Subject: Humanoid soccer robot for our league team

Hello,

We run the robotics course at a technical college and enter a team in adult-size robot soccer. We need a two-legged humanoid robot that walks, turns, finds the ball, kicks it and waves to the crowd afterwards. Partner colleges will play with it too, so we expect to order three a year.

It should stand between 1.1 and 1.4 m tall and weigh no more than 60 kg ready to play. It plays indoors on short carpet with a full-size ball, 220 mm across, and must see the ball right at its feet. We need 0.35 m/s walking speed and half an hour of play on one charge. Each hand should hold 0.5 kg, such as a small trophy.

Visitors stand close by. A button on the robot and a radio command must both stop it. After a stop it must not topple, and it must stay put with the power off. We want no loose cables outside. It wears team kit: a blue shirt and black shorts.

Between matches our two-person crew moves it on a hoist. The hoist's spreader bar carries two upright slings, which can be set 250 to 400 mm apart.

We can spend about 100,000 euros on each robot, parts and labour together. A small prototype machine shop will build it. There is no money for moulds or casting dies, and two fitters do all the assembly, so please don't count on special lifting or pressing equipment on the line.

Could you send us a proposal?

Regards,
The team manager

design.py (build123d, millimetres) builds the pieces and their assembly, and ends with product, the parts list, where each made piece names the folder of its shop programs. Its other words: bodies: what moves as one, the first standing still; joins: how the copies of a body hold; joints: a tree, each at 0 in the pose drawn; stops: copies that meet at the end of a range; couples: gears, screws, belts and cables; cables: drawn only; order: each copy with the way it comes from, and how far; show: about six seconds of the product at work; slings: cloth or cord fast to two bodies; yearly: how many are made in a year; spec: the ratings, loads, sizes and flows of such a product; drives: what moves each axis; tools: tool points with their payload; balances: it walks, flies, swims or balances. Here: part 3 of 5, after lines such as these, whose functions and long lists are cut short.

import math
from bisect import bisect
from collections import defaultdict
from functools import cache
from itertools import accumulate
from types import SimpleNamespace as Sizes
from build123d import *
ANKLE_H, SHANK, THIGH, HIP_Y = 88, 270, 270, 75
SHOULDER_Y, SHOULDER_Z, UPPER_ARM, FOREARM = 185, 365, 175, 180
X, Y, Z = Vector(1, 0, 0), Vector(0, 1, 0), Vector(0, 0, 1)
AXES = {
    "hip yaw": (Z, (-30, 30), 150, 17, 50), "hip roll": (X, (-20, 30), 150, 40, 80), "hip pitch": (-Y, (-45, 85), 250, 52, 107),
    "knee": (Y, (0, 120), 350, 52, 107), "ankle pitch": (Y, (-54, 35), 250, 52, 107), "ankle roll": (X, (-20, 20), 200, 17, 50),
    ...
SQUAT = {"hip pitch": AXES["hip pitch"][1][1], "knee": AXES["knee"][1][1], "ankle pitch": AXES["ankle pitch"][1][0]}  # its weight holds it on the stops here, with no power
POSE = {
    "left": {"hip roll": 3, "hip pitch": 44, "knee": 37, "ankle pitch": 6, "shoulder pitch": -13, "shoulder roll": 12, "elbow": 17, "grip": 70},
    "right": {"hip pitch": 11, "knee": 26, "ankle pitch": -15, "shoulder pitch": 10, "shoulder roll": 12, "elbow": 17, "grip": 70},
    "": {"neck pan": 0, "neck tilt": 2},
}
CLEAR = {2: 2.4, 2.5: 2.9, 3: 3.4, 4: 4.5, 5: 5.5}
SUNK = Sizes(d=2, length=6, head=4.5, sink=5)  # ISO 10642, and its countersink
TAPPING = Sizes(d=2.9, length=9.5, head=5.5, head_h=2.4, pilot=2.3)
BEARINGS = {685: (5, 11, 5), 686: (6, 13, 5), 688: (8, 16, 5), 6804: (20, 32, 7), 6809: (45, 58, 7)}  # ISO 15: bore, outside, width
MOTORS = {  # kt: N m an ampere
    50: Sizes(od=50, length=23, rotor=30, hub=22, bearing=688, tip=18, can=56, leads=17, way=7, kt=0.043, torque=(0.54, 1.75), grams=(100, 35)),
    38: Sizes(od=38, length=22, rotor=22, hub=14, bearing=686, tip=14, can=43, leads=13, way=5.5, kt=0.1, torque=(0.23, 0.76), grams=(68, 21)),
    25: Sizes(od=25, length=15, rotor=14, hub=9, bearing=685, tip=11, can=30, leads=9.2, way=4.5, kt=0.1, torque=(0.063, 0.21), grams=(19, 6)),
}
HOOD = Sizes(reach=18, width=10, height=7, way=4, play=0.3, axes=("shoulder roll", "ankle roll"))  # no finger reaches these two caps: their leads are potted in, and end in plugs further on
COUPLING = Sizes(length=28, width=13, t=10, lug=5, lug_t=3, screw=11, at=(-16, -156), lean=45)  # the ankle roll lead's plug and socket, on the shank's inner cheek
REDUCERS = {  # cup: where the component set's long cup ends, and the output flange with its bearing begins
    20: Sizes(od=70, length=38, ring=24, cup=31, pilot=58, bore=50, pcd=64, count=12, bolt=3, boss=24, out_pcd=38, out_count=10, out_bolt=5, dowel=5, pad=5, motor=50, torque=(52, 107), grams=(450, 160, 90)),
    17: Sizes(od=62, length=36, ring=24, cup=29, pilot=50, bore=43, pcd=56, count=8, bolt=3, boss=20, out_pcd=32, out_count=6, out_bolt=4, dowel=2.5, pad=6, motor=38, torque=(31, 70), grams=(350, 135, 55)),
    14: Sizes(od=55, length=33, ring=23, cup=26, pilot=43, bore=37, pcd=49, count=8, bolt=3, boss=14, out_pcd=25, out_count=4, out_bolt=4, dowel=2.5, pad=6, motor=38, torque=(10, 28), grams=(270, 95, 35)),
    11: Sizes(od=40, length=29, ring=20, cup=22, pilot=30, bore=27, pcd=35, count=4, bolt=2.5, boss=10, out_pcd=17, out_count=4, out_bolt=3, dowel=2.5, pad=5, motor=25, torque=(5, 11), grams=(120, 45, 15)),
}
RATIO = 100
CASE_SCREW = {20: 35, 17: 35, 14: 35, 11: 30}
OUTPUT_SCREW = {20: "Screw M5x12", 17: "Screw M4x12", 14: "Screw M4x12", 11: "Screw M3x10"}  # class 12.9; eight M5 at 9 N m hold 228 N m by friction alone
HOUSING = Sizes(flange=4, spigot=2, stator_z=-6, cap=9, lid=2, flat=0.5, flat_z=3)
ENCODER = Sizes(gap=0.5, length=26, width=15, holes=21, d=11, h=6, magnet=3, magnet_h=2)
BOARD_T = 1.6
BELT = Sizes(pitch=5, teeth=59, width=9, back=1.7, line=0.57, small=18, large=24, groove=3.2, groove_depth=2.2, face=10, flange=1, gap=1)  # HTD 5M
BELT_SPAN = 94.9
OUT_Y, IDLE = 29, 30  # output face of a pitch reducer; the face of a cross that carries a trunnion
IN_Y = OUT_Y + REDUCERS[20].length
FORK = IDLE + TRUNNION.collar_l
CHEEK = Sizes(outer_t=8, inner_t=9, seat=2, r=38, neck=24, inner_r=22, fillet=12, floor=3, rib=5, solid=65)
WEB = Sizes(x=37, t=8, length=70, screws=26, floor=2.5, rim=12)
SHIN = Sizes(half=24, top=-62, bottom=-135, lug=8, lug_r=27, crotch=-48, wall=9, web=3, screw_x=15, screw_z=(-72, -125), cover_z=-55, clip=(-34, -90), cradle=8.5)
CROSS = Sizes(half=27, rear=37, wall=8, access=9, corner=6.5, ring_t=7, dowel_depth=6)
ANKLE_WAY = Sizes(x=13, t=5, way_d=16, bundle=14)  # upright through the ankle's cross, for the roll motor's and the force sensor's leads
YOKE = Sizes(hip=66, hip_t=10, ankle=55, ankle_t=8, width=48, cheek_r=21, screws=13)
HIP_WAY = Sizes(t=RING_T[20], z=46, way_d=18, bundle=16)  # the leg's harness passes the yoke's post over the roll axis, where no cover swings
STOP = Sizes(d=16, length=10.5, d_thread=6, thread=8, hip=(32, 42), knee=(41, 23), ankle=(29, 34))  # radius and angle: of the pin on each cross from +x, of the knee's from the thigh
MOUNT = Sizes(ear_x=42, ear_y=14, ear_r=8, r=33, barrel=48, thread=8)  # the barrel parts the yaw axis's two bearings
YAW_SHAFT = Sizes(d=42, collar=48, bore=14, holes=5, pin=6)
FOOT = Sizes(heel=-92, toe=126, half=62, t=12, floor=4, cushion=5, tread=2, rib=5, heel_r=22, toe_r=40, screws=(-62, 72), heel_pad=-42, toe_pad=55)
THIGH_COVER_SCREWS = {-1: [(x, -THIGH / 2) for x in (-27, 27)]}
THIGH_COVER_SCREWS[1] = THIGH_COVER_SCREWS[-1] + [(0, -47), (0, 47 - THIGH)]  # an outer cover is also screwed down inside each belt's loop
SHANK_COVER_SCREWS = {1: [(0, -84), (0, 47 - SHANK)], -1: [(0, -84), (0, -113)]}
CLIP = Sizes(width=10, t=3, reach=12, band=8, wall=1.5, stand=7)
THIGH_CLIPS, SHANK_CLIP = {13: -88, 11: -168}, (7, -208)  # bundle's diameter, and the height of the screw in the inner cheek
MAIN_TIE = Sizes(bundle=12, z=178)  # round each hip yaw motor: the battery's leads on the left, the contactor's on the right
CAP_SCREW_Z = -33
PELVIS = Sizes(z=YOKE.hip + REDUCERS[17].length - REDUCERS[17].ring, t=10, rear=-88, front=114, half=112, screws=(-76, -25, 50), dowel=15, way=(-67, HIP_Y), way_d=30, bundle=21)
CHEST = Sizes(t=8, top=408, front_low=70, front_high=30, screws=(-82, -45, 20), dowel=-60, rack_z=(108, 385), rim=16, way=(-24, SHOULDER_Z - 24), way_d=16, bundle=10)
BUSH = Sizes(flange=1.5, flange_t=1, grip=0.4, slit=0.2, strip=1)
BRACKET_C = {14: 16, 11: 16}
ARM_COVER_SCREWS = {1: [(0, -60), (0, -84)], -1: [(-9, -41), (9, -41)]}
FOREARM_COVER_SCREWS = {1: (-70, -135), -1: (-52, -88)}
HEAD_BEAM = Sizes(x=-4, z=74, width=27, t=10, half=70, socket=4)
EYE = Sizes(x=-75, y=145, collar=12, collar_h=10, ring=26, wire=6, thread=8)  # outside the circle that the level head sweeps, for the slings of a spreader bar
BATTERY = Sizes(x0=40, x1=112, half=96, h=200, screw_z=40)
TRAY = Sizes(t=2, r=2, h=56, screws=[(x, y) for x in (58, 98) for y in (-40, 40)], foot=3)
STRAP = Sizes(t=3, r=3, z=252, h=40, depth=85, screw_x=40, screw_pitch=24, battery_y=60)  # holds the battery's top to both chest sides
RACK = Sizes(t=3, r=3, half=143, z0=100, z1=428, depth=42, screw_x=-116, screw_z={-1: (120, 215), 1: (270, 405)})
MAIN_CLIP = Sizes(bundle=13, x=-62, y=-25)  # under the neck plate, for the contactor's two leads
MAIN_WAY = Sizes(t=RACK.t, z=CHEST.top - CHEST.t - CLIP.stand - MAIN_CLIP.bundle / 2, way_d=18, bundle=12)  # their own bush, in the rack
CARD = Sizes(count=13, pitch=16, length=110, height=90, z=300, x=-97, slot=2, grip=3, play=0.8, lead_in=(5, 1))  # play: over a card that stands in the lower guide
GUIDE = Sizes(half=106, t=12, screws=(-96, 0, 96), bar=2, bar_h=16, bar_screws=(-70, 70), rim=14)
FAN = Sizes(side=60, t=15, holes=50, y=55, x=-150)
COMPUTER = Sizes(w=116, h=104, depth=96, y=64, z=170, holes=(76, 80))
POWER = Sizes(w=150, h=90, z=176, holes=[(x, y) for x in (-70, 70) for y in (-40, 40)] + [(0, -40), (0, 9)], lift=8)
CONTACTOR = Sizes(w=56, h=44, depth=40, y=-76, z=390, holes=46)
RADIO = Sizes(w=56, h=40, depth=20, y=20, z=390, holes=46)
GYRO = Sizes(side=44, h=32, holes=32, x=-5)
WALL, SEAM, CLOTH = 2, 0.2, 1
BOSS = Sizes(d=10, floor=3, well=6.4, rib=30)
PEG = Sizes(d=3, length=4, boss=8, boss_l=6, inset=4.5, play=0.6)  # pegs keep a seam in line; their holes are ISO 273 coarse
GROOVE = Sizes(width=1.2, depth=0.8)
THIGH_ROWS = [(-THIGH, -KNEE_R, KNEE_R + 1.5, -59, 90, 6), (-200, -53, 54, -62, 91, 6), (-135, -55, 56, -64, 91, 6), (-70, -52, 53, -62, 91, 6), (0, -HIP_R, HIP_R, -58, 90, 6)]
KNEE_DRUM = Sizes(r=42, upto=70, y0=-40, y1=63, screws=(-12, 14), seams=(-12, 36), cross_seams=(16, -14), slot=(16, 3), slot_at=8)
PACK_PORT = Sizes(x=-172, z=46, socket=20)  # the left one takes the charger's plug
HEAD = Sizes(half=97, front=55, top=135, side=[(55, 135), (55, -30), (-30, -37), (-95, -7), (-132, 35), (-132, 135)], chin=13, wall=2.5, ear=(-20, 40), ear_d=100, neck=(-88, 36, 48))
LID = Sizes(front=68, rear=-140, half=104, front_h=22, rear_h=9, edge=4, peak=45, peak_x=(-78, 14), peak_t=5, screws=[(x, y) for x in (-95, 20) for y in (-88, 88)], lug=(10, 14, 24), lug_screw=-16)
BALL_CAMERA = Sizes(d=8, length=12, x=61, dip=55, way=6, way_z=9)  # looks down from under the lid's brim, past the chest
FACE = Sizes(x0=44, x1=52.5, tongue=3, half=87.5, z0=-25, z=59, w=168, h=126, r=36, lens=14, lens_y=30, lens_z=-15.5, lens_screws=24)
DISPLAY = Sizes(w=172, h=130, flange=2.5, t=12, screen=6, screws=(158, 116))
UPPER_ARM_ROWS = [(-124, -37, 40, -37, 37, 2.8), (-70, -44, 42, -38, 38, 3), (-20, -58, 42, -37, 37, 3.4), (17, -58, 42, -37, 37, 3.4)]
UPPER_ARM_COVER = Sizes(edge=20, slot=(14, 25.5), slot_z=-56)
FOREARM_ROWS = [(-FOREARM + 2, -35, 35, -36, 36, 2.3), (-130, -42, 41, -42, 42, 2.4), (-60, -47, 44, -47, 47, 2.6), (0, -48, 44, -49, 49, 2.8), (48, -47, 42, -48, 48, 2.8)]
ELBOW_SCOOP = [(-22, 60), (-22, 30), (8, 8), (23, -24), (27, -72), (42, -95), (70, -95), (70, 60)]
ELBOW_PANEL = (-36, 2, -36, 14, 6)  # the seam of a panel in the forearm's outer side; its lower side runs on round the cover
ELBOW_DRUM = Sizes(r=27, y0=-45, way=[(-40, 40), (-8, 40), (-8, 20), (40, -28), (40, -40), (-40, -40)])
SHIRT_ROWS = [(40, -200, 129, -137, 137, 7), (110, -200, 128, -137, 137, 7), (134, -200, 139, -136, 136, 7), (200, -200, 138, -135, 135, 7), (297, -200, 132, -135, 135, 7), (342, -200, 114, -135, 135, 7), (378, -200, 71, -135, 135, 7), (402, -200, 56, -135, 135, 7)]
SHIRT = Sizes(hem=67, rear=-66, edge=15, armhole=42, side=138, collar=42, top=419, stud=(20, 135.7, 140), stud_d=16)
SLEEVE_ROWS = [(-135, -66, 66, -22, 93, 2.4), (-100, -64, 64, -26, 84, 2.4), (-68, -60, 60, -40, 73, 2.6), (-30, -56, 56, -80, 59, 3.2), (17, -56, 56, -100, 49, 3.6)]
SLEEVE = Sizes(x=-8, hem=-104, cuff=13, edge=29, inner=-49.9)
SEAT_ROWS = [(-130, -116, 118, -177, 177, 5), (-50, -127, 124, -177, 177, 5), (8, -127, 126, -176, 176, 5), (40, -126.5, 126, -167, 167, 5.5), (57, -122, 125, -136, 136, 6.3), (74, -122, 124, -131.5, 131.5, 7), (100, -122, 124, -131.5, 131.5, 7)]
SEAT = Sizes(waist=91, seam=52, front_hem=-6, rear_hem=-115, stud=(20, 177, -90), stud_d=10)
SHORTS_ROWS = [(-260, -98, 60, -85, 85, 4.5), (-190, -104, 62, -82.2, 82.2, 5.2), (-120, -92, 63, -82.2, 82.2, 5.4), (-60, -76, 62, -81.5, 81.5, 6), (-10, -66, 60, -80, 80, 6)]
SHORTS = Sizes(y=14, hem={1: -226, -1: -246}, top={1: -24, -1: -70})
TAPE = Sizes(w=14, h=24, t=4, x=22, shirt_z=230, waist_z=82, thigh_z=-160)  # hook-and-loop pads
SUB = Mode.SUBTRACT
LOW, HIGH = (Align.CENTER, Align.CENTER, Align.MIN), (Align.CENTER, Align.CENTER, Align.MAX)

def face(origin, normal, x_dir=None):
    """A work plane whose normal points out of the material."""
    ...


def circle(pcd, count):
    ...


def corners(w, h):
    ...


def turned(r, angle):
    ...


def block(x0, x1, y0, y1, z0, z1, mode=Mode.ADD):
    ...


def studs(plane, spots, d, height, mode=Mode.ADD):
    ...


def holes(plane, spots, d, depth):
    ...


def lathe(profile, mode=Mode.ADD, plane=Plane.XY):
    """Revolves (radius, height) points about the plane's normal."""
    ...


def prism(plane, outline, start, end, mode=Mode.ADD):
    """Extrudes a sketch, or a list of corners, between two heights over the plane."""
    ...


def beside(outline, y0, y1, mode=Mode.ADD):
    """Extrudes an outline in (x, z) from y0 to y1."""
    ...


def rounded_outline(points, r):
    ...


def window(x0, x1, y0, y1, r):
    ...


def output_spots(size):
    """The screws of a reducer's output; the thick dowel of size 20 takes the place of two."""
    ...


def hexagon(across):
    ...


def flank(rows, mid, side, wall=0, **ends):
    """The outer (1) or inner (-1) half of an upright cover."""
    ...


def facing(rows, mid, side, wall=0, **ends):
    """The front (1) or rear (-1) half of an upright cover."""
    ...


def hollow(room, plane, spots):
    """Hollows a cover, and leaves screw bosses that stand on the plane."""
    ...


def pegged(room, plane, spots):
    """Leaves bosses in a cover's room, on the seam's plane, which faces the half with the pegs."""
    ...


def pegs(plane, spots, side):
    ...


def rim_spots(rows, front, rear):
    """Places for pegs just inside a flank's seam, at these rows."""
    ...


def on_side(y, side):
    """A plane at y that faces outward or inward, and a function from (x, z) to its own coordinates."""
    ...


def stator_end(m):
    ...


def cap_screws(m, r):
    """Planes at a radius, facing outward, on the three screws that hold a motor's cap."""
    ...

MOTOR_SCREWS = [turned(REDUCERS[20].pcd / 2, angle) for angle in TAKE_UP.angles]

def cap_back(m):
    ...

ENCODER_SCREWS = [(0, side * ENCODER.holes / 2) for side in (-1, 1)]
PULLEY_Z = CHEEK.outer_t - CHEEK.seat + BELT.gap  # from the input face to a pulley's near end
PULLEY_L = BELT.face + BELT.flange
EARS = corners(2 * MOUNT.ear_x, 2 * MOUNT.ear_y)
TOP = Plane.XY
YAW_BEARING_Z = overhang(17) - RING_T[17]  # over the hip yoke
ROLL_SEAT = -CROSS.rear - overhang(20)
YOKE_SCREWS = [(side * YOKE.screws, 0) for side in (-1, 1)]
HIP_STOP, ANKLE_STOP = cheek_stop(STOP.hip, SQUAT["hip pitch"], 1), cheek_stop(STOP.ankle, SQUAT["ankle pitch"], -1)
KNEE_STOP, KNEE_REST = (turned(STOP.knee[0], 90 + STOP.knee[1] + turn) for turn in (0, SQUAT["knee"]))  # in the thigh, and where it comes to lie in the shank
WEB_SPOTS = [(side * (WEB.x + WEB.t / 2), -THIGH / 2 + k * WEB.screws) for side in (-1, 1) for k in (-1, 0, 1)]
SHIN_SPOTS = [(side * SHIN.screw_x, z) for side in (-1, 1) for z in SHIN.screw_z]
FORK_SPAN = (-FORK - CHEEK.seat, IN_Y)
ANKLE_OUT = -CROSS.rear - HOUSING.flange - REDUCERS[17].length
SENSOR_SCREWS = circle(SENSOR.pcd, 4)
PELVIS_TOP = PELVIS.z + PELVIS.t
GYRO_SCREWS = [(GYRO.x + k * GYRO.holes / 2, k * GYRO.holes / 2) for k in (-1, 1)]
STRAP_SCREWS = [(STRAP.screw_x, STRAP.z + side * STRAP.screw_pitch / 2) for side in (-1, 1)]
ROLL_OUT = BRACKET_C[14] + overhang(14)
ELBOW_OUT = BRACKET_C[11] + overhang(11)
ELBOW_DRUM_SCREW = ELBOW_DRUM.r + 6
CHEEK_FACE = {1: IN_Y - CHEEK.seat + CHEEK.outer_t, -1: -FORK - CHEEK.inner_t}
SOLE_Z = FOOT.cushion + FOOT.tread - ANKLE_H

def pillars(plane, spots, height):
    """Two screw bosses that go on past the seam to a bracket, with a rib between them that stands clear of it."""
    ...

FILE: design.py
@cache
def make_upper_arm_cover(side):
    c, ends = UPPER_ARM_COVER, dict(end=(UPPER_ARM_COVER.edge, "flat"))
    plane, screws = face((ROLL_OUT + REDUCERS[14].pad * (side > 0), 0, 0), X * side), [(y, side * z) for y, z in ARM_COVER_SCREWS[side]]
    z, _, _, y0, y1, _ = UPPER_ARM_ROWS[1]
    rim = [(y0 + PEG.inset, z), (y1 - PEG.inset, z)]
    with BuildPart() as cover:
        add(facing(UPPER_ARM_ROWS, 0, side, **ends))
        hollow(pegged(facing(UPPER_ARM_ROWS, 0, side, WALL, **ends), Plane.YZ, rim), plane, screws)
        pegs(Plane.YZ, rim, side)
        if side < 0:
            pillars(plane, screws, ROLL_OUT + 2)
        else:
            block(-1, c.slot[1], -50, 50, c.slot_z, 50, SUB)  # the shoulder bracket swings here
    return cover.part


def make_elbow_cover():
    """A drum over the elbow's motor; its lug is screwed to the bracket."""
    e, y1 = ELBOW_DRUM, BRACKET_C[11]
    lug = face((0, y1, ELBOW_DRUM_SCREW), -Y)
    with BuildPart() as cover:
        studs(face((0, e.y0, 0), Y), [(0, 0)], 2 * e.r, y1 - e.y0)
        fillet(cover.edges().filter_by(GeomType.CIRCLE).sort_by(Axis.Y)[0], 14)
        block(-8, 8, y1 - BOSS.floor, y1, e.r - 3, ELBOW_DRUM_SCREW + 5)
        lathe([(0, 0), (e.r - WALL, 0), (e.r - WALL, y1 - e.y0 - 14), (e.r - 6, y1 - e.y0 - 6), (e.r - 14, y1 - e.y0 - WALL), (0, y1 - e.y0 - WALL)], SUB, face((0, y1, 0), -Y))
        studs(lug, [(0, 0)], CLEAR[3], BOSS.floor, SUB)
        beside(e.way, e.y0, e.y0 + 20, SUB)  # way of the arm's harness
    return cover.part


@cache
def make_forearm_cover(side):
    plane, spots = on_side(ELBOW_OUT + REDUCERS[11].pad * (side > 0), side)
    screws = spots([(0, z) for z in FOREARM_COVER_SCREWS[side]])
    seam, on_seam = on_side(0, 1)
    rim = on_seam(rim_spots(FOREARM_ROWS, (1,), (1, 3)))
    with BuildPart() as groove:
        beside(window(*ELBOW_PANEL) - offset(window(*ELBOW_PANEL), -GROOVE.width, mode=Mode.PRIVATE), 5, 60)
        block(-60, 60, 0, 60, ELBOW_PANEL[2], ELBOW_PANEL[2] + GROOVE.width)
        add(flank(FOREARM_ROWS, 0, 1, GROOVE.depth), mode=SUB)
    with BuildPart() as cover:
        add(flank(FOREARM_ROWS, 0, side))
        hollow(pegged(flank(FOREARM_ROWS, 0, side, WALL), seam, rim), plane, screws)
        pegs(seam, rim, side)
        if side < 0:
            pillars(plane, screws, ELBOW_OUT + 2)
        else:
            add(groove.part, mode=SUB)
        beside(rounded_outline(ELBOW_SCOOP, 6), -60, 60, SUB)
    return cover.part


# ================================================================ head
@cache
def head_body():
    h = HEAD
    with BuildPart() as body:
        beside(h.side, -h.half, h.half)
        rim = [e for e in body.edges() if abs(abs(e.center().Y) - h.half) < 0.01 and e.center().Z < h.top - 1 and e.center().X < h.front - 1]
        chamfer(rim, h.chin)
    return body.part


HEAD_REAR = HEAD.side[-1][0]
LENS = face((BALL_CAMERA.x, 0, 0), Vector(turned(1, -BALL_CAMERA.dip)).rotate(Axis.X, 90), Y).offset(-BALL_CAMERA.d / 2 / math.tan(math.radians(BALL_CAMERA.dip)))  # in the lid
BEAM_PLACE = Pos(HEAD_BEAM.x, 0, HEAD_BEAM.z) * Rot(0, -math.degrees(math.atan2(HEAD_BEAM.z, HEAD_BEAM.x)), 0)


@cache
def make_head_shell():
    """The left half; the right half is its mirror image."""
    h, f, b = HEAD, FACE, HEAD_BEAM
    ear, beam = face((h.ear[0], h.half, h.ear[1]), Y), face((b.x, b.half, b.z), Y)
    with BuildPart() as shell:
        add(head_body())
        offset(amount=-h.wall, openings=shell.faces().sort_by(Axis.Z)[-1], kind=Kind.INTERSECTION)
        block(f.x0 - 2, h.front - 1, f.half - 4, h.half - 1, f.z0 + 6, h.top)
        block(f.x0 - 2, h.front - 1, 0, f.half - 3, h.side[1][1] + 1, f.z0)
        block(f.x0 - 3, h.front + 1, -1, f.half + 0.3, f.z0 - 0.3, h.top, SUB)
        block(f.x1 - 2 * f.tongue - 0.3, f.x1 - f.tongue + 0.3, 0, f.half + f.tongue + 0.3, f.z0 + 9, h.top, SUB)
        for x, y in LID.screws:
            if y > 0:
                block(x - 5, x + 5, y - 5, h.half - 1, h.top - 14, h.top)
                holes(TOP.offset(h.top), [(x, y)], TAPPING.pilot, 10)
        beside(Pos(b.x, b.z) * Rot(0, 0, math.degrees(math.atan2(b.z, b.x))) * window(-b.t / 2 - 3, b.t / 2 + 3, -b.width / 2 - 3, b.width / 2 + 3, 3), b.half - b.socket, h.half - 1)
        add(BEAM_PLACE * Box(b.t + 0.4, 2 * b.half, b.width + 0.4, mode=Mode.PRIVATE), mode=SUB)
        studs(beam, [(0, 0)], CLEAR[3], BOSS.floor, SUB)
        studs(beam.offset(BOSS.floor), [(0, 0)], 11, 40, SUB)
        lathe([(h.ear_d / 2 - 2, -1.2), (h.ear_d / 2, -1.2), (h.ear_d / 2, 1), (h.ear_d / 2 - 2, 1)], SUB, ear)
        holes(face((HEAD_REAR, 0, h.top + LID.lug_screw), -X), [(0, 0)], CLEAR[3], h.wall)
        prism(TOP, window(*h.neck[:2], -h.neck[2], h.neck[2], 12), -60, 0, SUB)  # the neck
        block(-200, 200, -200, SEAM, -100, 200, SUB)
    return shell.part


def make_head_lid():
    """Overhangs the shell, with a peak on the right; z = 0 is its underside."""
    d, c, inside = LID, BALL_CAMERA, HEAD_REAR + HEAD.wall
    with BuildPart() as lid:
        beside([(d.rear, 0), (d.front, 0), (d.front, d.front_h), (d.front - 26, d.front_h), (d.front - 40, d.rear_h + 5), (d.rear, d.rear_h)], -d.half, d.half)
        fillet(lid.edges().filter_by(lambda e: e.center().Z > 0.1), d.edge)
        prism(TOP, window(*d.peak_x, -d.half - d.peak, -d.half + d.peak, d.peak - 1), 0, d.peak_t)
        beside([(d.rear + 22, 0), (FACE.x0 - 4, 0), (FACE.x0 - 4, d.rear_h + 5), (d.front - 40, d.rear_h + 2), (d.rear + 22, d.rear_h - 2.5)], -80, 80, SUB)
        studs(TOP, d.screws, CLEAR[3], BOSS.floor, SUB)
        studs(TOP.offset(BOSS.floor), d.screws, BOSS.well, 30, SUB)
        block(inside, inside + d.lug[0], -d.lug[1] / 2, d.lug[1] / 2, -d.lug[2], 0)  # closes the shells' seam behind
        holes(face((inside, 0, d.lug_screw), -X), [(0, 0)], TAPPING.pilot, d.lug[0])
        holes(LENS.offset(c.d), [(0, 0)], c.d + 0.1, c.d + c.length)
        holes(face((c.x - c.d, 0, c.way_z), X), [(0, 0)], c.way, d.front - FACE.x0)
    return lid.part


DISPLAY_SCREWS = [(y, FACE.z + z) for y, z in corners(*DISPLAY.screws)]
CAMERA_SCREWS = [(side * FACE.lens_screws / 2, 0) for side in (-1, 1)]


def screen(gap):
    f = FACE
    return window(-f.w / 2 + gap, f.w / 2 - gap, f.z - f.h / 2 + gap, f.z + f.h / 2 - gap, f.r - gap)


def make_face_bezel():
    f, back = FACE, Plane.YZ.offset(FACE.x0)
    with BuildPart() as bezel:
        block(f.x0, f.x1, -f.half, f.half, f.z0, HEAD.top - 0.2)
        block(f.x1 - 2 * f.tongue, f.x1 - f.tongue, -f.half - f.tongue, f.half + f.tongue, f.z0 + 9.3, HEAD.top - 0.2)
        prism(Plane.YZ, screen(0), f.x0, f.x1, SUB)
        lenses = [(side * f.lens_y, f.lens_z) for side in (-1, 1)]
        studs(back, lenses, f.lens + 0.3, f.x1 - f.x0, SUB)
        studs(back, DISPLAY_SCREWS + [(y + dy, z) for y, z in lenses for dy, _ in CAMERA_SCREWS], TAPPING.pilot, f.x1 - f.x0 - 0.9, SUB)
    return bezel.part


def make_display():
    d, f = DISPLAY, FACE
    with BuildPart() as display:
        block(f.x0 - d.flange, f.x0, -d.w / 2, d.w / 2, f.z - d.h / 2, f.z + d.h / 2)
        block(f.x0 - d.t, f.x0, 14 - d.w / 2, d.w / 2 - 14, f.z - d.h / 2 + 14, f.z + d.h / 2 - 14)
        prism(Plane.YZ, screen(0.4), f.x0, f.x0 + d.screen)
        holes(Plane.YZ.offset(f.x0), DISPLAY_SCREWS, 3.2, d.flange)
    return display.part


def make_camera():
    """Looks along z; the lens is an M12 x 0.5 barrel."""
    with BuildPart() as camera:
        prism(TOP, window(-16, 16, -7, 7, 2), -DISPLAY.flange, 0)
        block(-7, 7, -7, 7, -20, 0)
        Cylinder(FACE.lens / 2, 8, align=LOW)
        holes(TOP.offset(8), [(0, 0)], 9, 1)
        holes(TOP, CAMERA_SCREWS, 3.2, DISPLAY.flange)
    return camera.part


def make_ball_camera():
    """Looks along z."""
    c = BALL_CAMERA
    with BuildPart() as camera:
        Cylinder(c.d / 2, c.length, align=HIGH)
        holes(TOP, [(0, 0)], c.d - 3, 0.5)
    return camera.part


# ================================================================ clothes: each panel is shaped over a block, and trimmed square
@cache
def shirt_block(side, wall):
    s, ends = SHIRT, dict(end=(SHIRT.edge, "flat"))
    with BuildPart() as body:
        add(facing(SHIRT_ROWS, -side * 2 * SEAM, side, wall, **ends))
        for way in (-1, 1):
            studs(face((0, way * (s.side - 12), SHOULDER_Z), Y * way, -X * side), [(0, 0)], 2 * (s.armhole - wall), 18 + wall)
        studs(face((0, 0, s.top - 14), Z, -X * side), [(0, 0)], 2 * (s.collar - wall), 20 + wall)
    return body.part


def panel(body, side, seam, x, y, z):
    """A cloth's thickness on a block, inside the trimming planes."""
    with BuildPart() as cloth:
        add(body(0))
        add(body(CLOTH), mode=SUB)
        block(seam, x, *y, *z, Mode.INTERSECT)
    return cloth.part


def shirt_cut(side):
    return lambda wall: shirt_block(side, wall), side, 0, 200 if side > 0 else SHIRT.rear, (-SHIRT.side, SHIRT.side), (SHIRT.hem, SHIRT.top)


def sleeve_block(wall):
    return facing(SLEEVE_ROWS, -2 * SEAM, 1, wall, end=(SLEEVE.edge, "flat"))


def sleeve_cut():
    return sleeve_block, 1, 0, 200, (SLEEVE.inner, 200), (SLEEVE.hem, 200)


def cuff_cut():
    return sleeve_block, 1, 0, 200, (-200, 200), (SLEEVE.hem - SLEEVE.cuff, SLEEVE.hem)


def seat_cut(side):
    return lambda wall: facing(SEAT_ROWS, SEAT.seam - side * 2 * SEAM, side, wall), side, SEAT.seam, side * 200, (-200, 200), (SEAT.front_hem if side > 0 else SEAT.rear_hem, SEAT.waist)


def shorts_cut(side):
    return lambda wall: facing(SHORTS_ROWS, -side * 2 * SEAM, side, wall), side, 0, side * 200, (-200, 200), (SHORTS.hem[side], SHORTS.top[side])


def make_shirt(side):
    return panel(*shirt_cut(side))


@cache
def make_sleeve():
    return panel(*sleeve_cut())


@cache
def make_cuff():
    return panel(*cuff_cut())


def make_stud(d):
    with BuildPart() as stud:
        Cylinder(d / 2, 3, align=LOW)
        fillet(stud.edges().sort_by(Axis.Z)[-1], 2.5)
    return stud.part


def make_tape():
    with BuildPart() as tape:
        Box(TAPE.h, TAPE.w, TAPE.t, align=LOW)
    return tape.part


def make_shorts_seat(side):
    return panel(*seat_cut(side))


def make_shorts_leg(side):
    return panel(*shorts_cut(side))


# ================================================================ electrics
RACK_BACK = PELVIS.rear - RACK.t
RACK_SCREWS = [(side * (PELVIS.half + CHEST.t / 2), z) for side in (-1, 1) for z in CHEST.rack_z]
GUIDE_Z = {side: CARD.z + side * (CARD.height / 2 - CARD.grip) + CARD.play * (side > 0) for side in (-1, 1)}
GUIDE_SCREWS = [(y, GUIDE_Z[side] + side * GUIDE.t / 2) for side in (-1, 1) for y in GUIDE.screws]
COMPUTER_SCREWS = [(side * COMPUTER.y + y, COMPUTER.z + z) for side in (-1, 1) for y, z in corners(*COMPUTER.holes)]
POWER_SCREWS = [(y, POWER.z + z) for y, z in POWER.holes]
UNIT_SCREWS = [(u.y + side * u.holes / 2, u.z) for u in (CONTACTOR, RADIO) for side in (-1, 1)]
LINED = {"Lower": (-18, 18, 105, 125, 8), "Middle": (-100, 100, 226, 242, 6), "Upper": (-84, 28, 356, 367, 4)}  # windows that loose leads pass: a rubber strip covers each edge
RACK_WINDOWS = [(-108, 108, 264, 336, 6), *LINED.values()]
CARD_Y = [(k - (CARD.count - 1) / 2) * CARD.pitch for k in range(CARD.count)]
GUIDE_END = CARD.x - CARD.length - 0.3
FAN_SCREWS = [(FAN.x + k * FAN.holes / 2, k * FAN.holes / 2) for k in (-1, 1)]


def channel(half, depth, t, r):
    """A bent U: its web's outside lies on y = 0, and its flanges run along +y."""
    with BuildSketch() as sketch:
        for inset, mode in ((0, Mode.ADD), (t, SUB)):
            add(window(inset - half, half - inset, inset, 3 * depth, r + t - inset), mode=mode)
        Rectangle(2 * half, depth, align=(Align.CENTER, Align.MIN), mode=Mode.INTERSECT)
    return sketch.sketch

def make_rack():
    r, front = RACK, Plane.YZ.offset(PELVIS.rear)
    with BuildPart() as rack:
        prism(TOP, Pos(PELVIS.rear, 0) * Rot(0, 0, 90) * channel(r.half, r.depth, r.t, r.r), r.z0, r.z1)
        for opening in RACK_WINDOWS:
            prism(front, window(*opening), -r.t, 0, SUB)
        holes(front, RACK_SCREWS + COMPUTER_SCREWS, CLEAR[4], r.t)
        holes(front, GUIDE_SCREWS, CLEAR[3], r.t)
        holes(front, [(MAIN_CLIP.y, MAIN_WAY.z)], MAIN_WAY.way_d, r.t)
        holes(front, POWER_SCREWS + UNIT_SCREWS, 3, r.t)
        for side in (-1, 1):
            plane, spots = on_side(side * r.half, side)
            holes(plane, spots([(r.screw_x, z) for z in r.screw_z[-1] + r.screw_z[1]]), 3, r.t)
    return rack.part


def make_edge_strip(opening):
    """Lines a window of the rack, whose front face is at z = 0."""
    b, outline = BUSH, window(*opening)
    with BuildPart() as strip:
        prism(TOP, outline, -RACK.t, 0)
        prism(TOP, offset(outline, b.flange, mode=Mode.PRIVATE), 0, b.flange_t)
        prism(TOP, offset(outline, -b.strip, mode=Mode.PRIVATE), -RACK.t, b.flange_t, SUB)
    return strip.part


def make_battery_tray():
    t, b = TRAY, BATTERY
    with BuildPart() as tray:
        prism(Plane.YZ, channel(b.half + t.t + 0.2, t.h, t.t, t.r), b.x0, b.x1 - 8)
        holes(TOP.offset(t.t), t.screws, CLEAR[4], t.t)
        holes(face((BATTERY_SCREW[0], b.half + 10, BATTERY_SCREW[1]), Y), [(0, 0)], CLEAR[4], 2 * b.half + 20)
    return tray.part


BATTERY_SCREW = (BATTERY.x1 - 24, BATTERY.screw_z)
STRAP_FRONT, STRAP_HALF = BATTERY.x1 + STRAP.t, PELVIS.half - 0.1
STRAP_HOLES = [(side * STRAP.battery_y, STRAP.z) for side in (-1, 1)]


def make_battery_strap():
    s = STRAP
    with BuildPart() as strap:
        prism(TOP, Pos(STRAP_FRONT, 0) * Rot(0, 0, 90) * channel(STRAP_HALF, s.depth, s.t, s.r), s.z - s.h / 2, s.z + s.h / 2)
        holes(Plane.YZ.offset(STRAP_FRONT), STRAP_HOLES, CLEAR[4], s.t)
        for side in (-1, 1):
            plane, spots = on_side(side * STRAP_HALF, side)
            holes(plane, spots(STRAP_SCREWS), 4, s.t)
    return strap.part


def battery_threads():
    """Inserts in the pack's frame: mouth, and the way and depth to the floor."""
    return ([(Vector(BATTERY_SCREW[0], side * BATTERY.half, BATTERY_SCREW[1]), Y * -8 * side) for side in (-1, 1)]
            + [(Vector(BATTERY.x1, y, z - PELVIS_TOP), X * -8) for y, z in STRAP_HOLES])


def make_battery():
    """Stands on two runners, clear of the tray's screws; z = 0 is the tray's underside."""
    b, z = BATTERY, TRAY.t + TRAY.foot
    with BuildPart() as battery:
        block(b.x0, b.x1, -b.half, b.half, z, z + b.h)
        fillet(battery.edges(), 4)
        for side in (-1, 1):
            block(b.x0 + 5, b.x1 - 5, side * 60, side * 85, TRAY.t, z + 1)
        for mouth, deep in battery_threads():
            holes(face(mouth, -deep.normalized()), [(0, 0)], 4, deep.length)
    return battery.part


def make_card_guide():
    """Slots for the driver cards: z = 0 is the slotted face, and air passes through the windows."""
    g, c, (length, flare) = GUIDE, CARD, CARD.lead_in
    with BuildPart() as mouth:
        for x, grow in ((GUIDE_END, flare), (GUIDE_END + length, 0)):
            with BuildSketch(Plane.YZ.offset(x)):
                Rectangle(c.slot + 2 * grow, 2 * (c.grip + grow))
        loft()
    with BuildPart() as guide:
        block(GUIDE_END, RACK_BACK, -g.half, g.half, -g.t, 0)
        for y in CARD_Y:
            block(GUIDE_END, c.x + 0.3, y - c.slot / 2, y + c.slot / 2, -c.grip, 0, SUB)
            add(Pos(0, y, 0) * mouth.part, mode=SUB)
        for a, b in zip(CARD_Y, CARD_Y[1:]):
            prism(TOP, window(FAN.x - 20, FAN.x + 20, a + 4, b - 4, 3), -g.t, 0, SUB)
        holes(face((RACK_BACK, 0, -g.t / 2), X), [(y, 0) for y in g.screws], TAPPING.pilot, 9)
        holes(face((GUIDE_END, 0, -g.t / 2), -X), [(y, 0) for y in g.bar_screws], TAPPING.pilot, 9)
        studs(TOP.offset(-g.t), [(x, side * FAN.y + y) for x, y in FAN_SCREWS for side in (-1, 1)], TAPPING.pilot, 8, SUB)
    return guide.part


def make_card_retainer():
    with BuildPart() as bar:
        prism(TOP, window(-GUIDE.half, GUIDE.half, -GUIDE.t / 2, GUIDE.bar_h - GUIDE.t / 2, 2), 0, GUIDE.bar)
        holes(TOP.offset(GUIDE.bar), [(y, 0) for y in GUIDE.bar_screws], CLEAR[3], GUIDE.bar)
    return bar.part


def make_driver_board():
    with BuildPart() as board:
        Box(CARD.length, CARD.height, BOARD_T, align=LOW)
    return board.part


def make_power_board():
    with BuildPart() as board:
        Box(POWER.w, POWER.h, BOARD_T, align=LOW)
        holes(TOP.offset(BOARD_T), POWER.holes, 3.2, BOARD_T)
    return board.part


def make_board_spacer():
    """A bought hexagon pillar, M3 male below and female above."""
    with BuildPart() as spacer:
        prism(TOP, hexagon(5), 0, POWER.lift)
        Cylinder(1.5, RACK.t, align=HIGH)
        holes(TOP.offset(POWER.lift), [(0, 0)], 3, 6)
    return spacer.part


def make_fan():
    f = FAN
    with BuildPart() as fan:
        prism(TOP, window(-f.side / 2, f.side / 2, -f.side / 2, f.side / 2, 4), 0, f.t)
        lathe([(13, 2), (f.side / 2 - 2, 2), (f.side / 2 - 2, f.t), (13, f.t)], SUB)
        with PolarLocations(20, 8):
            Cylinder(6.5, 2, align=LOW, mode=SUB)
        holes(TOP.offset(f.t), corners(f.holes, f.holes), 3.4, f.t)
        holes(TOP.offset(f.t), corners(f.holes, f.holes), 6.5, f.t - 3)
    return fan.part


def make_computer():
    """A PC/104 stack in a finned case, on its base at z = 0."""
    c = COMPUTER
    with BuildPart() as computer:
        Box(c.w, c.h, c.depth, align=LOW)
        with Locations((0, 0, c.depth)):
            with GridLocations(10, 0, 11, 1):
                Box(5, c.h, 10, align=HIGH, mode=SUB)
        studs(TOP, corners(*c.holes), 4, 9, SUB)
    return computer.part


def make_unit(u):
    """A cased unit with two lugs, on its base at z = 0."""
    with BuildPart() as unit:
        Box(u.w, u.h / 2, 3, align=LOW)
        prism(TOP, window(5 - u.holes / 2, u.holes / 2 - 5, -u.h / 2, u.h / 2, 3), 0, u.depth)
        holes(TOP.offset(3), [(side * u.holes / 2, 0) for side in (-1, 1)], CLEAR[3], 3)
    return unit.part


def make_gyro():
    g = GYRO
    with BuildPart() as gyro:
        prism(TOP, window(-g.side / 2, g.side / 2, -g.side / 2, g.side / 2, 4), 0, g.h)
        studs(TOP, [(x - g.x, y) for x, y in GYRO_SCREWS], 4, 8, SUB)
    return gyro.part


def make_button(head, height):
    """A 16 mm panel switch; the panel's face is at z = 0."""
    with BuildPart() as button:
        lathe([(0, -30), (8, -30), (8, 0), (9.5, 0), (9.5, 2), (6, 2), (6, height - 6), (head / 2, height - 6), (head / 2, height - 2), (head / 2 - 3, height), (0, height)])
    return button.part


def make_charge_socket():
    with BuildPart() as socket:
        lathe([(0, -PACK_PORT.socket), (8, -PACK_PORT.socket), (8, 0), (9.5, 0), (9.5, 1), (6.5, 1), (6.5, -10), (0, -10)])
    return socket.part


def make_button_nut():
    with BuildPart() as nut:
        lathe([(8, 0), (10.5, 0), (10.5, 4), (8, 4)])
    return nut.part


def make_lifting_eye():
    e = EYE
    with BuildPart() as eye:
        lathe([(0, -e.thread), (2.5, -e.thread), (2.5, 0), (e.collar / 2, 0), (e.collar / 2, e.collar_h), (0, e.collar_h)])
        with Locations(Pos(0, 0, e.collar_h + e.ring / 2 - 4) * Rot(90, 0, 0)):
            Torus((e.ring - e.wire) / 2, e.wire / 2)
    return eye.part


# ================================================================ layout
stance = POSE["right"]
HIP_H = ANKLE_H + THIGH * math.cos(math.radians(stance["hip pitch"])) + SHANK * math.cos(math.radians(stance["ankle pitch"]))
FRAME = {"torso": Pos(0, 0, HIP_H) * Rot(0, 0, 90)}  # it walks toward +y
PLACES, BODIES = defaultdict(list), {"torso": []}
JOINTS, DRIVES, COUPLES, JOINS, CABLES, SLINGS, TOOLS, STOPS = [], [], [], [], [], [], [], []
ENDS = {}  # each motor's body, its rear face and its socket
SOCKET_WAY = defaultdict(lambda: -X, {"hip yaw": -X - Y, "hip roll": Z, "hip pitch": X, "knee": X, "ankle roll": -Z,
                                     "shoulder roll": Z, "arm twist": Y, "elbow": -Z, "wrist": -Y})  # where a motor's socket lies, from its axis
CAP_TURN = {"elbow": 120, "wrist": 120}  # these caps are set one screw further round, and their sockets with them


def at(origin, z_dir, x_dir=None):
    return face(origin, z_dir, x_dir).location


def z_of(place):
    return Plane(place).z_dir


def listed(vector):
    return [round(v, 5) for v in vector]


class Side:
    """Places the left limbs as written, and the right ones as their mirror image."""

    def __init__(self, name, sign):
        self.name, self.sign = name, sign

    def of(self, name):
        return name if name == "torso" else f"{self.name} {name}".strip()

    def flip(self, v):
        v = Vector(v)
        return Vector(v.X, self.sign * v.Y, v.Z)

    def point(self, body, p):
        return listed((FRAME[self.of(body)] * Pos(self.flip(p))).position)

    def way(self, body, v):
        frame = FRAME[self.of(body)]
        return listed((frame * Pos(self.flip(v).normalized())).position - frame.position)

    def handed(self, piece, other=False):
        return f"{'Left' if (self.sign > 0) != other else 'Right'} {piece}"

    def put(self, piece, body, place=Location(), even="y", frame=None):
        """even: the piece's own axis along which it is symmetric, or mirrored for the other side. frame: the body that place is measured on, if another."""
        p = Plane(place)
        turn = lambda axis: self.sign if even == axis else 1
        PLACES[piece].append(FRAME[self.of(frame or body)] * Plane(self.flip(p.origin), self.flip(p.x_dir) * turn("x"), self.flip(p.z_dir) * turn("z")).location)
        BODIES[self.of(body)].append(copy := f"{piece}-{len(PLACES[piece])}")
        return copy

    def step(self, copies, body, way, travel=40):
        return {"put": [copies] if isinstance(copies, str) else list(copies), "from": self.way(body, way), "travel": travel}

    def fit(self, piece, body, place, way, travel=40, even="y"):
        return self.step(self.put(piece, body, place, even), body, way, travel)

    def screws(self, piece, body, place, spots, travel=35):
        """Screws whose heads bear on the place's x-y plane."""
        return self.step([self.put(piece, body, place * Pos(*s)) for s in spots], body, z_of(place), travel)

    def group(self, name, steps, body, way, travel=60):
        return [{"group": self.of(name), "steps": steps}, self.step("@" + self.of(name), body, way, travel)]

    def hinge(self, name, on, centre, axis, angle=None, limits=None):
        """With an angle the new body's frame lies at the centre, turned so far; without, it is its carrier's."""
        axis = Vector(axis) * self.sign
        FRAME[self.of(name)] = FRAME[self.of(on)] * (Location() if angle is None else Location(self.flip(centre), self.flip(axis), angle))
        BODIES[self.of(name)] = []
        JOINTS.append({"name": self.of(name), "type": "hinge", "on": self.of(on), "moves": self.of(name), "at": self.point(on, centre), "axis": self.way(on, axis)})
        if limits:
            JOINTS[-1]["range"] = [round(v - angle, 1) for v in limits]

    def axis(self, name, on, centre=(0, 0, 0)):
        self.hinge(name, on, centre, AXES[name][0], POSE[self.name].get(name, 0), AXES[name][1])

    def drive(self, name, by):
        _, _, speed, rated, peak = AXES[name]
        DRIVES.append({"joint": self.of(name), "by": by, "rated": rated, "peak": peak, "speed": speed, "brake": False})


def first(*copies):
    return {"put": list(copies)}


def bearing(s, number, shaft, housing, place, shaft_copy, housing_copy, frame=None):
    inner, outer = (s.put(f"Bearing {number} {ring} ring", body, place, frame=frame or housing) for ring, body in (("inner", shaft), ("outer", housing)))
    JOINS.extend([[inner, shaft_copy, "press"], [outer, housing_copy, "glue"]])
    return [inner, outer]


def motor(s, name, size, body, place):
    """Builds a joint's motor on the bench. Returns the steps and its shaft."""
    number = REDUCERS[size].motor
    m, rotor, out = MOTORS[number], f"{name} rotor", z_of(place)
    s.hinge(rotor, body, place.position, out)
    clocked = at(place.position, out, SOCKET_WAY[name])
    rear_end = clocked * Rot(0, 0, CAP_TURN.get(name, 0))
    housing, stator, cap = s.put(f"Motor housing {size}", body, clocked), s.put(f"Stator {number}", body, rear_end), s.put(f"Motor cap {number}", body, rear_end)
    shaft, magnets = s.put(f"Rotor shaft {number}", rotor, place), s.put(f"Rotor {number}", rotor, place)
    magnet = s.put("Encoder magnet", rotor, place * Pos(0, 0, stator_end(m) - 9 - ENCODER.magnet_h / 2))
    width = BEARINGS[m.bearing][2]
    front = bearing(s, m.bearing, rotor, body, place * Pos(0, 0, 1 - width), shaft, housing)
    rear = bearing(s, m.bearing, rotor, body, place * Pos(0, 0, stator_end(m) - 2 - width), shaft, cap)
    back = rear_end * at((0, 0, cap_back(m)), -Z)
    outlet = "Lead hood" if name in HOOD.axes else f"{'Angled motor' if name == 'hip roll' else 'Motor'} socket {number}"
    socket = s.put(outlet, body, back)
    JOINS.extend([[stator, housing, "glue"], [magnets, shaft, "glue"], [magnet, shaft, "glue"], [socket, cap, "glue"]])
    s.drive(name, [stator, magnets])
    ENDS[s.of(name)] = (body, back, outlet)
    armature = [first(shaft), s.step(magnets, body, -out), s.step(front, body, out), s.step(rear, body, -out), s.step(magnet, body, -out)]
    sunk = [s.screws("Sunk screw M2x6", body, clocked * plane.location, [(0, 0)], 10) for plane in cap_screws(m, (m.can + SUNK.head - SUNK.sink) / 2)]
    return [first(housing), s.step(stator, body, -out, 50), *s.group(f"{name} armature", armature, body, -out, 70), s.step(cap, body, -out), *sunk, s.step(socket, body, -out, 20),
            s.fit("Encoder", body, back, -out), s.screws("Screw M2x6", body, back * Pos(0, 0, BOARD_T), ENCODER_SCREWS)], shaft


def reducer(s, name, size, case_body, case_place, output_body, output_place, rotor, shaft):
    """Places are those of the output face. Returns case, flexspline and wave generator."""
    back = Pos(0, 0, -REDUCERS[size].length)
    copies = [s.put(f"Reducer case {size}", case_body, case_place * back), s.put(f"Flexspline {size}", output_body, output_place * back), s.put(f"Wave generator {size}", rotor, case_place * back)]
    sense = round(z_of(case_place).dot(AXES[name][0])) * (-1 if output_body == name else 1)
    COUPLES.append({"follows": s.of(rotor), "drive": s.of(name), "ratio": sense * RATIO, "between": copies[:0:-1], "unit": True})
    JOINS.append([copies[2], shaft, "glue"])  # the flat carries the torque; the compound takes up its play, and lets go with heat
    return copies


def direct_drive(s, name, size, on, centre, place, case=None):
    """Motor and reducer in line, put into their ring from behind. place: the output face, from the joint's centre."""
    g, out = REDUCERS[size], z_of(place)
    s.axis(name, on, centre)
    case = Pos(centre) * (case or place)
    base = case * Pos(0, 0, -g.length)
    steps, shaft = motor(s, name, size, on, base)
    unit = reducer(s, name, size, on, case, name, place, f"{name} rotor", shaft)
    bench = len(steps) - 3 * (name in ("hip roll", *CAP_TURN))  # these sockets overhang a screw: they and the encoder come after it
    return [s.step(unit, on, -out), *s.group(f"{name} motor", steps[:bench], on, -out, 30),
            s.screws(f"Screw M{g.bolt}x{CASE_SCREW[size]}", on, base * at((0, 0, -HOUSING.flange), -Z), circle(g.pcd, g.count), 40), *steps[bench:]]


def output_screws(s, size, body, place):
    g = REDUCERS[size]
    return s.screws(OUTPUT_SCREW[size], body, place * Pos(0, 0, g.pad), output_spots(size), 75 if size == 20 else 25)


def belt_drive(s, name, link, cheek, z, toward, output_body, x_dir=X):
    """A reducer at height z on a link's outer cheek, and its motor a belt's span away."""
    g, shaft_body, rotor = REDUCERS[20], f"{name} pulley", f"{name} rotor"
    base, motor_base = at((0, IN_Y, z), -Y), at((0, IN_Y, z + toward * BELT_SPAN), Y)
    s.hinge(shaft_body, link, base.position, -Y)
    shaft = s.put("Pulley shaft", shaft_body, base)
    unit = reducer(s, name, 20, link, at((0, OUT_Y, z), -Y), output_body, at((0, OUT_Y, 0), -Y, x_dir), shaft_body, shaft)
    near = bearing(s, 688, shaft_body, link, base * Pos(0, 0, -BEARINGS[688][2]), shaft, cheek)
    far = bearing(s, 686, shaft_body, output_body, base * Pos(0, 0, MOTORS[50].tip + 1), shaft, unit[1], link)
    steps, rotor_shaft = motor(s, name, 20, link, motor_base)
    large = s.put("Large pulley", shaft_body, base * Pos(0, 0, -PULLEY_Z - PULLEY_L))
    small = s.put("Small pulley", rotor, motor_base * Pos(0, 0, PULLEY_Z))
    JOINS.extend([[large, shaft, "glue"], [small, rotor_shaft, "glue"]])
    middle, flat = IN_Y + PULLEY_Z + PULLEY_L / 2, BEARINGS[688][0] / 2 - HOUSING.flat
    grubs = [s.put("Set screw M3x6", body, at((flat + 6, middle + shift, height), X)) for body, height, shift in ((shaft_body, z, -BELT.flange / 2), (rotor, z + toward * BELT_SPAN, BELT.flange / 2))]
    belt = s.put("Belt", link, at((0, middle, z), Y, Z * toward))
    COUPLES.append({"follows": s.of(rotor), "drive": s.of(shaft_body), "between": [small, large], "belt": belt})
    return [s.step(near, link, -Y), s.step(shaft, link, -Y), s.step(unit[2], link, -Y), s.step(far, link, -Y), s.step(unit[:2], link, -Y),
            s.screws("Screw M3x30", link, base * Pos(0, 0, g.ring), circle(g.pcd, g.count)),
            *s.group(f"{name} motor", steps, link, -Y, 30), s.screws("Screw M3x10", link, motor_base * Pos(0, 0, CHEEK.outer_t - CHEEK.seat), MOTOR_SCREWS),
            s.step([large, small], link, Y), s.step(grubs, link, X), {"put": [belt], "in_place": "wound"}]  # the endless belt is slipped on with the motor slid inward, and tensioned by sliding it out


def trunnions(s, piece, body, ways, even):
    """Presses them into a bare cross or frame, which lies on the press's table. Returns the steps and the pins."""
    carrier = s.put(piece, body, even=even)
    pins = [s.put("Trunnion", body, at(way * IDLE, way)) for way in ways]
    JOINS.extend([pin, carrier, "press"] for pin in pins)
    return [first(carrier), *[s.step(pin, body, way) for pin, way in zip(pins, ways)]], pins


def clip(s, body, bundle, place):
    return [s.fit(f"Cable clip {bundle}", body, place, z_of(place), 20, "x"), s.screws("Button screw M3x6", body, place * Pos(0, 0, CLIP.t), [(0, 0)], 15)]


def bush(s, piece, plate, place, body="torso"):
    copy = s.put(piece, body, place)
    JOINS.append([copy, plate, "press"])
    return s.step(copy, body, z_of(place), 15)


def stop_pin(s, body, spot, z=0, on_cheek=True):
    """Stands in the gap between an inner cheek and the cross or frame."""
    way, y = (Y, -FORK) if on_cheek else (-Y, -IDLE)
    return s.fit("Stop pin", body, at((spot[0], y, z + spot[1]), way), way, 12)


def rests(s, name, *copies):
    STOPS.append({"joint": s.of(name), "at": SQUAT[name] - POSE[s.name][name], "between": list(copies)})


def side_screws(s, piece, body, y, side, spots):
    plane, on_plane = on_side(y, side)
    return s.screws(piece, body, plane.location, on_plane(spots))


def roll_cheek(s, piece, yoke_body, cross_body, pin, toward, reach, bar):
    """Closes a roll yoke over the cross's front trunnion."""
    place = at((FORK, 0, 0), X, Y * toward)
    cheek = s.put(piece, yoke_body, place, "x")
    rings = bearing(s, 6804, cross_body, yoke_body, place, pin, cheek)
    return [*s.group(piece.lower(), [first(cheek), s.step(rings, yoke_body, -X)], yoke_body, X, 30),
            s.screws("Screw M4x16", yoke_body, place * Pos(0, reach - bar / 2, CHEEK.inner_t), YOKE_SCREWS)]


def cover_pair(s, name, body, faces, spots):
    steps = []
    for side, half in ((1, "outer"), (-1, "inner")):
        steps += [s.fit(s.handed(f"{name} {half} cover"), body, Location(), Y * side, 110),
                  side_screws(s, "Button screw M3x8", body, faces[side] + side * BOSS.floor, side, spots[side])]
    return steps


def tapes(s, body, places, grounds, cloths):
    """Hook-and-loop pads: one half is stuck to a cover, the other sewn into a garment."""
    pads = [s.put("Shorts pad" if cloths[0].startswith("Shorts") else "Shirt pad", body, place) for place in places]
    for pad, ground, cloth in zip(pads, grounds, cloths):
        JOINS.extend([[pad, ground, "sew" if ground.startswith("Shorts") else "glue"], [pad, cloth, "sew"]])
    return s.step(pads, body, z_of(places[0]), 20)


def sewn(s, body, panels, travel=80):
    """A front and a back panel, closed round the body."""
    # Garments are sewn first, and then drawn on and closed at hook-and-loop seams
    JOINS.append([*panels, "sew"])
    return [s.step(copy, body, X * way, travel) for copy, way in zip(panels, (1, -1))]


def foot(s):
    body = "ankle roll"
    plate = s.put("Foot plate", body, Pos(0, 0, SOLE_Z))
    layer = lambda name, z: [s.put(f"Heel {name}", body, Pos(0, 0, z))] + [s.put(f"Toe {name}", body, at((0, 0, z), Z * way), "z") for way in (1, -1)]
    cushions, treads = layer("cushion", SOLE_Z - FOOT.cushion / 2), layer("pad", FOOT.tread / 2 - ANKLE_H)
    for cushion, tread in zip(cushions, treads):
        JOINS.extend([[cushion, plate, "glue"], [tread, cushion, "glue"]])
    return [first(plate), s.fit("Force sensor", body, Pos(0, 0, -YOKE.ankle), Z), s.screws("Button screw M5x12", body, at((0, 0, SOLE_Z), -Z), SENSOR_SCREWS), s.step(cushions, body, -Z), s.step(treads, body, -Z),
            s.fit("Ankle yoke", body, Location(), Z), s.screws("Screw M5x16", body, Pos(0, 0, YOKE.ankle_t - YOKE.ankle), SENSOR_SCREWS)]


def hip_yaw(s):
    """The yaw drive in its barrel, with the shaft and the yoke that it turns."""
    body, g, under = "hip yaw", REDUCERS[17], Pos(0, 0, YOKE.hip)
    mount = s.put("Hip mount", "torso", Pos(0, HIP_Y, PELVIS.z))
    steps = [first(mount), *direct_drive(s, body, 17, "torso", (0, HIP_Y, 0), at((0, 0, YOKE.hip + MOUNT.barrel), -Z))]
    shaft, pin = s.put("Yaw shaft", body, under), s.put("Pin 2.5x12", body, under * at((g.out_pcd / 2, 0, YAW_SHAFT.pin), -Z))
    JOINS.append([pin, shaft, "glue"])
    rings = bearing(s, 6809, body, "torso", Pos(0, HIP_Y, YOKE.hip + YAW_BEARING_Z), shaft, mount)
    yoke = s.put("Hip yoke", body)
    return [*steps, *s.group("yaw shaft", [first(shaft), s.step(rings, body, Z, 50), s.step(pin, body, -Z)], body, -Z), s.step(yoke, body, -Z),
            bush(s, "Hip cable bush", yoke, at((ROLL_SEAT, 0, HIP_WAY.z), -X, Y), body),
            s.screws("Screw M4x60", body, at((0, 0, YOKE.hip - g.pad), -Z), circle(g.out_pcd, g.out_count), 70)]


POCKET_FLOOR = CHEEK_FACE[-1] + CHEEK.floor
KNEE_CLIP = at((-SHIN.half, *SHIN.clip), -X, Y)
COUPLING_PLACE = at((COUPLING.at[0], -FORK, COUPLING.at[1]), Y, -X.rotate(Axis.Y, COUPLING.lean))


def leg(s):
    yoke, cross, thigh, shank, ankle, sole_body = "hip yaw", "hip roll", "hip pitch", "knee", "ankle pitch", "ankle roll"
    outer, inner, pitch_out = at((0, IN_Y - CHEEK.seat, 0), Y, -X), at((0, -FORK, 0), -Y), at((0, OUT_Y, 0), -Y)
    roll_out = at((-CROSS.rear, 0, 0), X)
    steps = hip_yaw(s) + direct_drive(s, cross, 20, yoke, (0, 0, 0), roll_out)
    yaw_motor = latest("Motor housing 17")
    pressed, (front_pin, hip_pin) = trunnions(s, "Hip cross", cross, (X, -Y), "z")
    steps += [*s.group("hip cross", pressed, cross, X, 100), output_screws(s, 20, cross, roll_out), *roll_cheek(s, "Hip cheek", yoke, cross, front_pin, 1, YOKE.hip, YOKE.hip_t)]

    s.axis(thigh, cross)
    s.axis(shank, thigh, (0, 0, -THIGH))
    cheek = s.put("Thigh outer cheek", thigh, outer, "x")
    drives = [first(cheek), *belt_drive(s, thigh, thigh, cheek, 0, -1, cross), *belt_drive(s, shank, thigh, cheek, -THIGH, 1, shank, -Z)]
    steps += [*s.group("thigh drives", drives, thigh, Y), output_screws(s, 20, cross, pitch_out), on_cross := stop_pin(s, cross, turned(*STOP.hip), on_cheek=False)]
    webs = [s.put("Thigh web", thigh, at((way * WEB.x, sum(FORK_SPAN) / 2, -THIGH / 2), X * way, Y * way)) for way in (1, -1)]
    steps += [s.step(web, thigh, X * way) for web, way in zip(webs, (1, -1))] + [side_screws(s, "Screw M4x16", thigh, CHEEK_FACE[1], 1, WEB_SPOTS)]
    pressed, (knee_pin,) = trunnions(s, "Shank frame", shank, (-Y,), "x")
    steps += [*s.group("shank frame", pressed + clip(s, shank, min(THIGH_CLIPS), KNEE_CLIP), shank, -Y, 120), output_screws(s, 20, shank, at((0, OUT_Y, 0), -Y, -Z))]
    cheek = s.put("Thigh inner cheek", thigh, inner, "x")
    rings = [bearing(s, 6804, body, thigh, inner * Pos(0, z), pin, cheek) for body, z, pin in ((cross, 0, hip_pin), (shank, -THIGH, knee_pin))]
    clips = [step for bundle, z in THIGH_CLIPS.items() for step in clip(s, thigh, bundle, at((0, POCKET_FLOOR, z), Y))]
    at_hip, at_knee = stop_pin(s, thigh, HIP_STOP), stop_pin(s, thigh, KNEE_STOP, -THIGH)
    rests(s, thigh, *at_hip["put"], *on_cross["put"])
    rests(s, shank, *pressed[0]["put"], *at_knee["put"])
    steps += [*s.group("thigh inner cheek", [first(cheek), *[s.step(r, thigh, Y) for r in rings], *clips, at_hip, at_knee], thigh, -Y), side_screws(s, "Screw M4x16", thigh, CHEEK_FACE[-1], -1, WEB_SPOTS)]

    s.axis(ankle, shank, (0, 0, -SHANK))
    cheek = s.put("Shank outer cheek", shank, outer, "x")
    steps += [*s.group("shank drive", [first(cheek), *belt_drive(s, ankle, shank, cheek, -SHANK, 1, ankle, -X)], shank, Y), side_screws(s, "Screw M5x16", shank, CHEEK_FACE[1], 1, SHIN_SPOTS)]
    pressed, (front_pin, pin) = trunnions(s, "Ankle cross", ankle, (X, -Y), "z")
    steps += [*s.group("ankle cross", pressed, ankle, -Y, 80), output_screws(s, 20, ankle, at((0, OUT_Y, 0), -Y, -X)), on_cross := stop_pin(s, ankle, turned(*STOP.ankle), on_cheek=False)]
    cheek = s.put("Shank inner cheek", shank, inner, "x")
    rings = bearing(s, 6804, ankle, shank, inner * Pos(0, -SHANK), pin, cheek)
    clips = clip(s, shank, SHANK_CLIP[0], at((0, POCKET_FLOOR, SHANK_CLIP[1]), Y, -X))
    coupling = [s.fit("Lead coupling", shank, COUPLING_PLACE, Y, 20, "x"), s.screws("Button screw M3x8", shank, COUPLING_PLACE * Pos(0, 0, COUPLING.lug_t), [(0, COUPLING.screw)], 15)]
    at_ankle = stop_pin(s, shank, ANKLE_STOP, -SHANK)
    rests(s, ankle, *on_cross["put"], *at_ankle["put"])
    steps += [*s.group("shank inner cheek", [first(cheek), s.step(rings, shank, Y), *clips, *coupling, at_ankle], shank, -Y), side_screws(s, "Screw M5x16", shank, CHEEK_FACE[-1], -1, SHIN_SPOTS)]

    s.axis(sole_body, ankle)
    g, roll_out = REDUCERS[17], at((ANKLE_OUT, 0, 0), -X, Z)
    base = roll_out * Pos(0, 0, -g.length)
    motor_steps, shaft = motor(s, sole_body, 17, ankle, base)
    steps += [*s.group("ankle roll motor", motor_steps, ankle, -X), s.step(reducer(s, sole_body, 17, ankle, roll_out, sole_body, roll_out, "ankle roll rotor", shaft), ankle, -X),
              s.screws("Screw M3x35", ankle, base * Pos(0, 0, g.ring), circle(g.pcd, g.count), 40)]
    steps += [bush(s, "Ankle cable bush", *pressed[0]["put"], at((ANKLE_WAY.x, 0, way * CROSS.half), Z * way), ankle) for way in (1, -1)]
    steps += [*s.group("foot", foot(s), sole_body, -X, 20), output_screws(s, 17, sole_body, roll_out), *roll_cheek(s, "Ankle cheek", sole_body, ankle, front_pin, -1, YOKE.ankle, YOKE.ankle_t)]

    steps += [s.fit("Rear ankle cap", sole_body, Location(), -X, 60), s.screws("Button screw M3x12", sole_body, roll_out * Pos(0, 0, g.pad + BOSS.floor), [(0, 0)]),
              s.fit("Front ankle cap", sole_body, Location(), X), s.screws("Button screw M3x8", sole_body, at((FORK + CHEEK.inner_t + BOSS.floor, 0, CAP_SCREW_Z), X), [(0, 0)])]
    for side in (1, -1):
        steps += [s.fit(s.handed("shoe half", side < 0), sole_body, Location(), Y * side, 80),
                  side_screws(s, "Button screw M3x8", sole_body, side * (FOOT.half + BOSS.floor), side, [(x, SOLE_Z + FOOT.t / 2) for x in FOOT.screws])]
    steps += [s.fit(s.handed("knee cover"), shank, Location(), X, 60), s.screws("Button screw M3x8", shank, at((SHIN.half + BOSS.floor, 0, SHIN.cover_z), X), [(y, 0) for y in KNEE_DRUM.screws])]
    steps += cover_pair(s, "shank", shank, CHEEK_FACE, SHANK_COVER_SCREWS) + cover_pair(s, "thigh", thigh, CHEEK_FACE, THIGH_COVER_SCREWS)
    cloth = [s.put(piece, thigh, Pos(0, SHORTS.y, 0)) for piece in ("Shorts leg front", "Shorts leg back")]
    spots = [at((way * TAPE.x, THIGH_ROWS[2][4], TAPE.thigh_z), Y, Z) for way in (1, -1)]
    steps += [tapes(s, thigh, spots, [f"{s.handed('thigh outer cover')}-1"] * 2, cloth), *sewn(s, thigh, cloth)]
    return [*s.group("leg", steps, "torso", -Z, 130), s.screws("Screw M5x12", "torso", Pos(0, HIP_Y, PELVIS_TOP - 5), EARS), bush(s, "Leg cable bush", pelvis, Pos(*PELVIS.way, PELVIS_TOP)),
            tie(s, "Supply", "torso", at((0, HIP_Y, MAIN_TIE.z), Z, -Y), yaw_motor)]
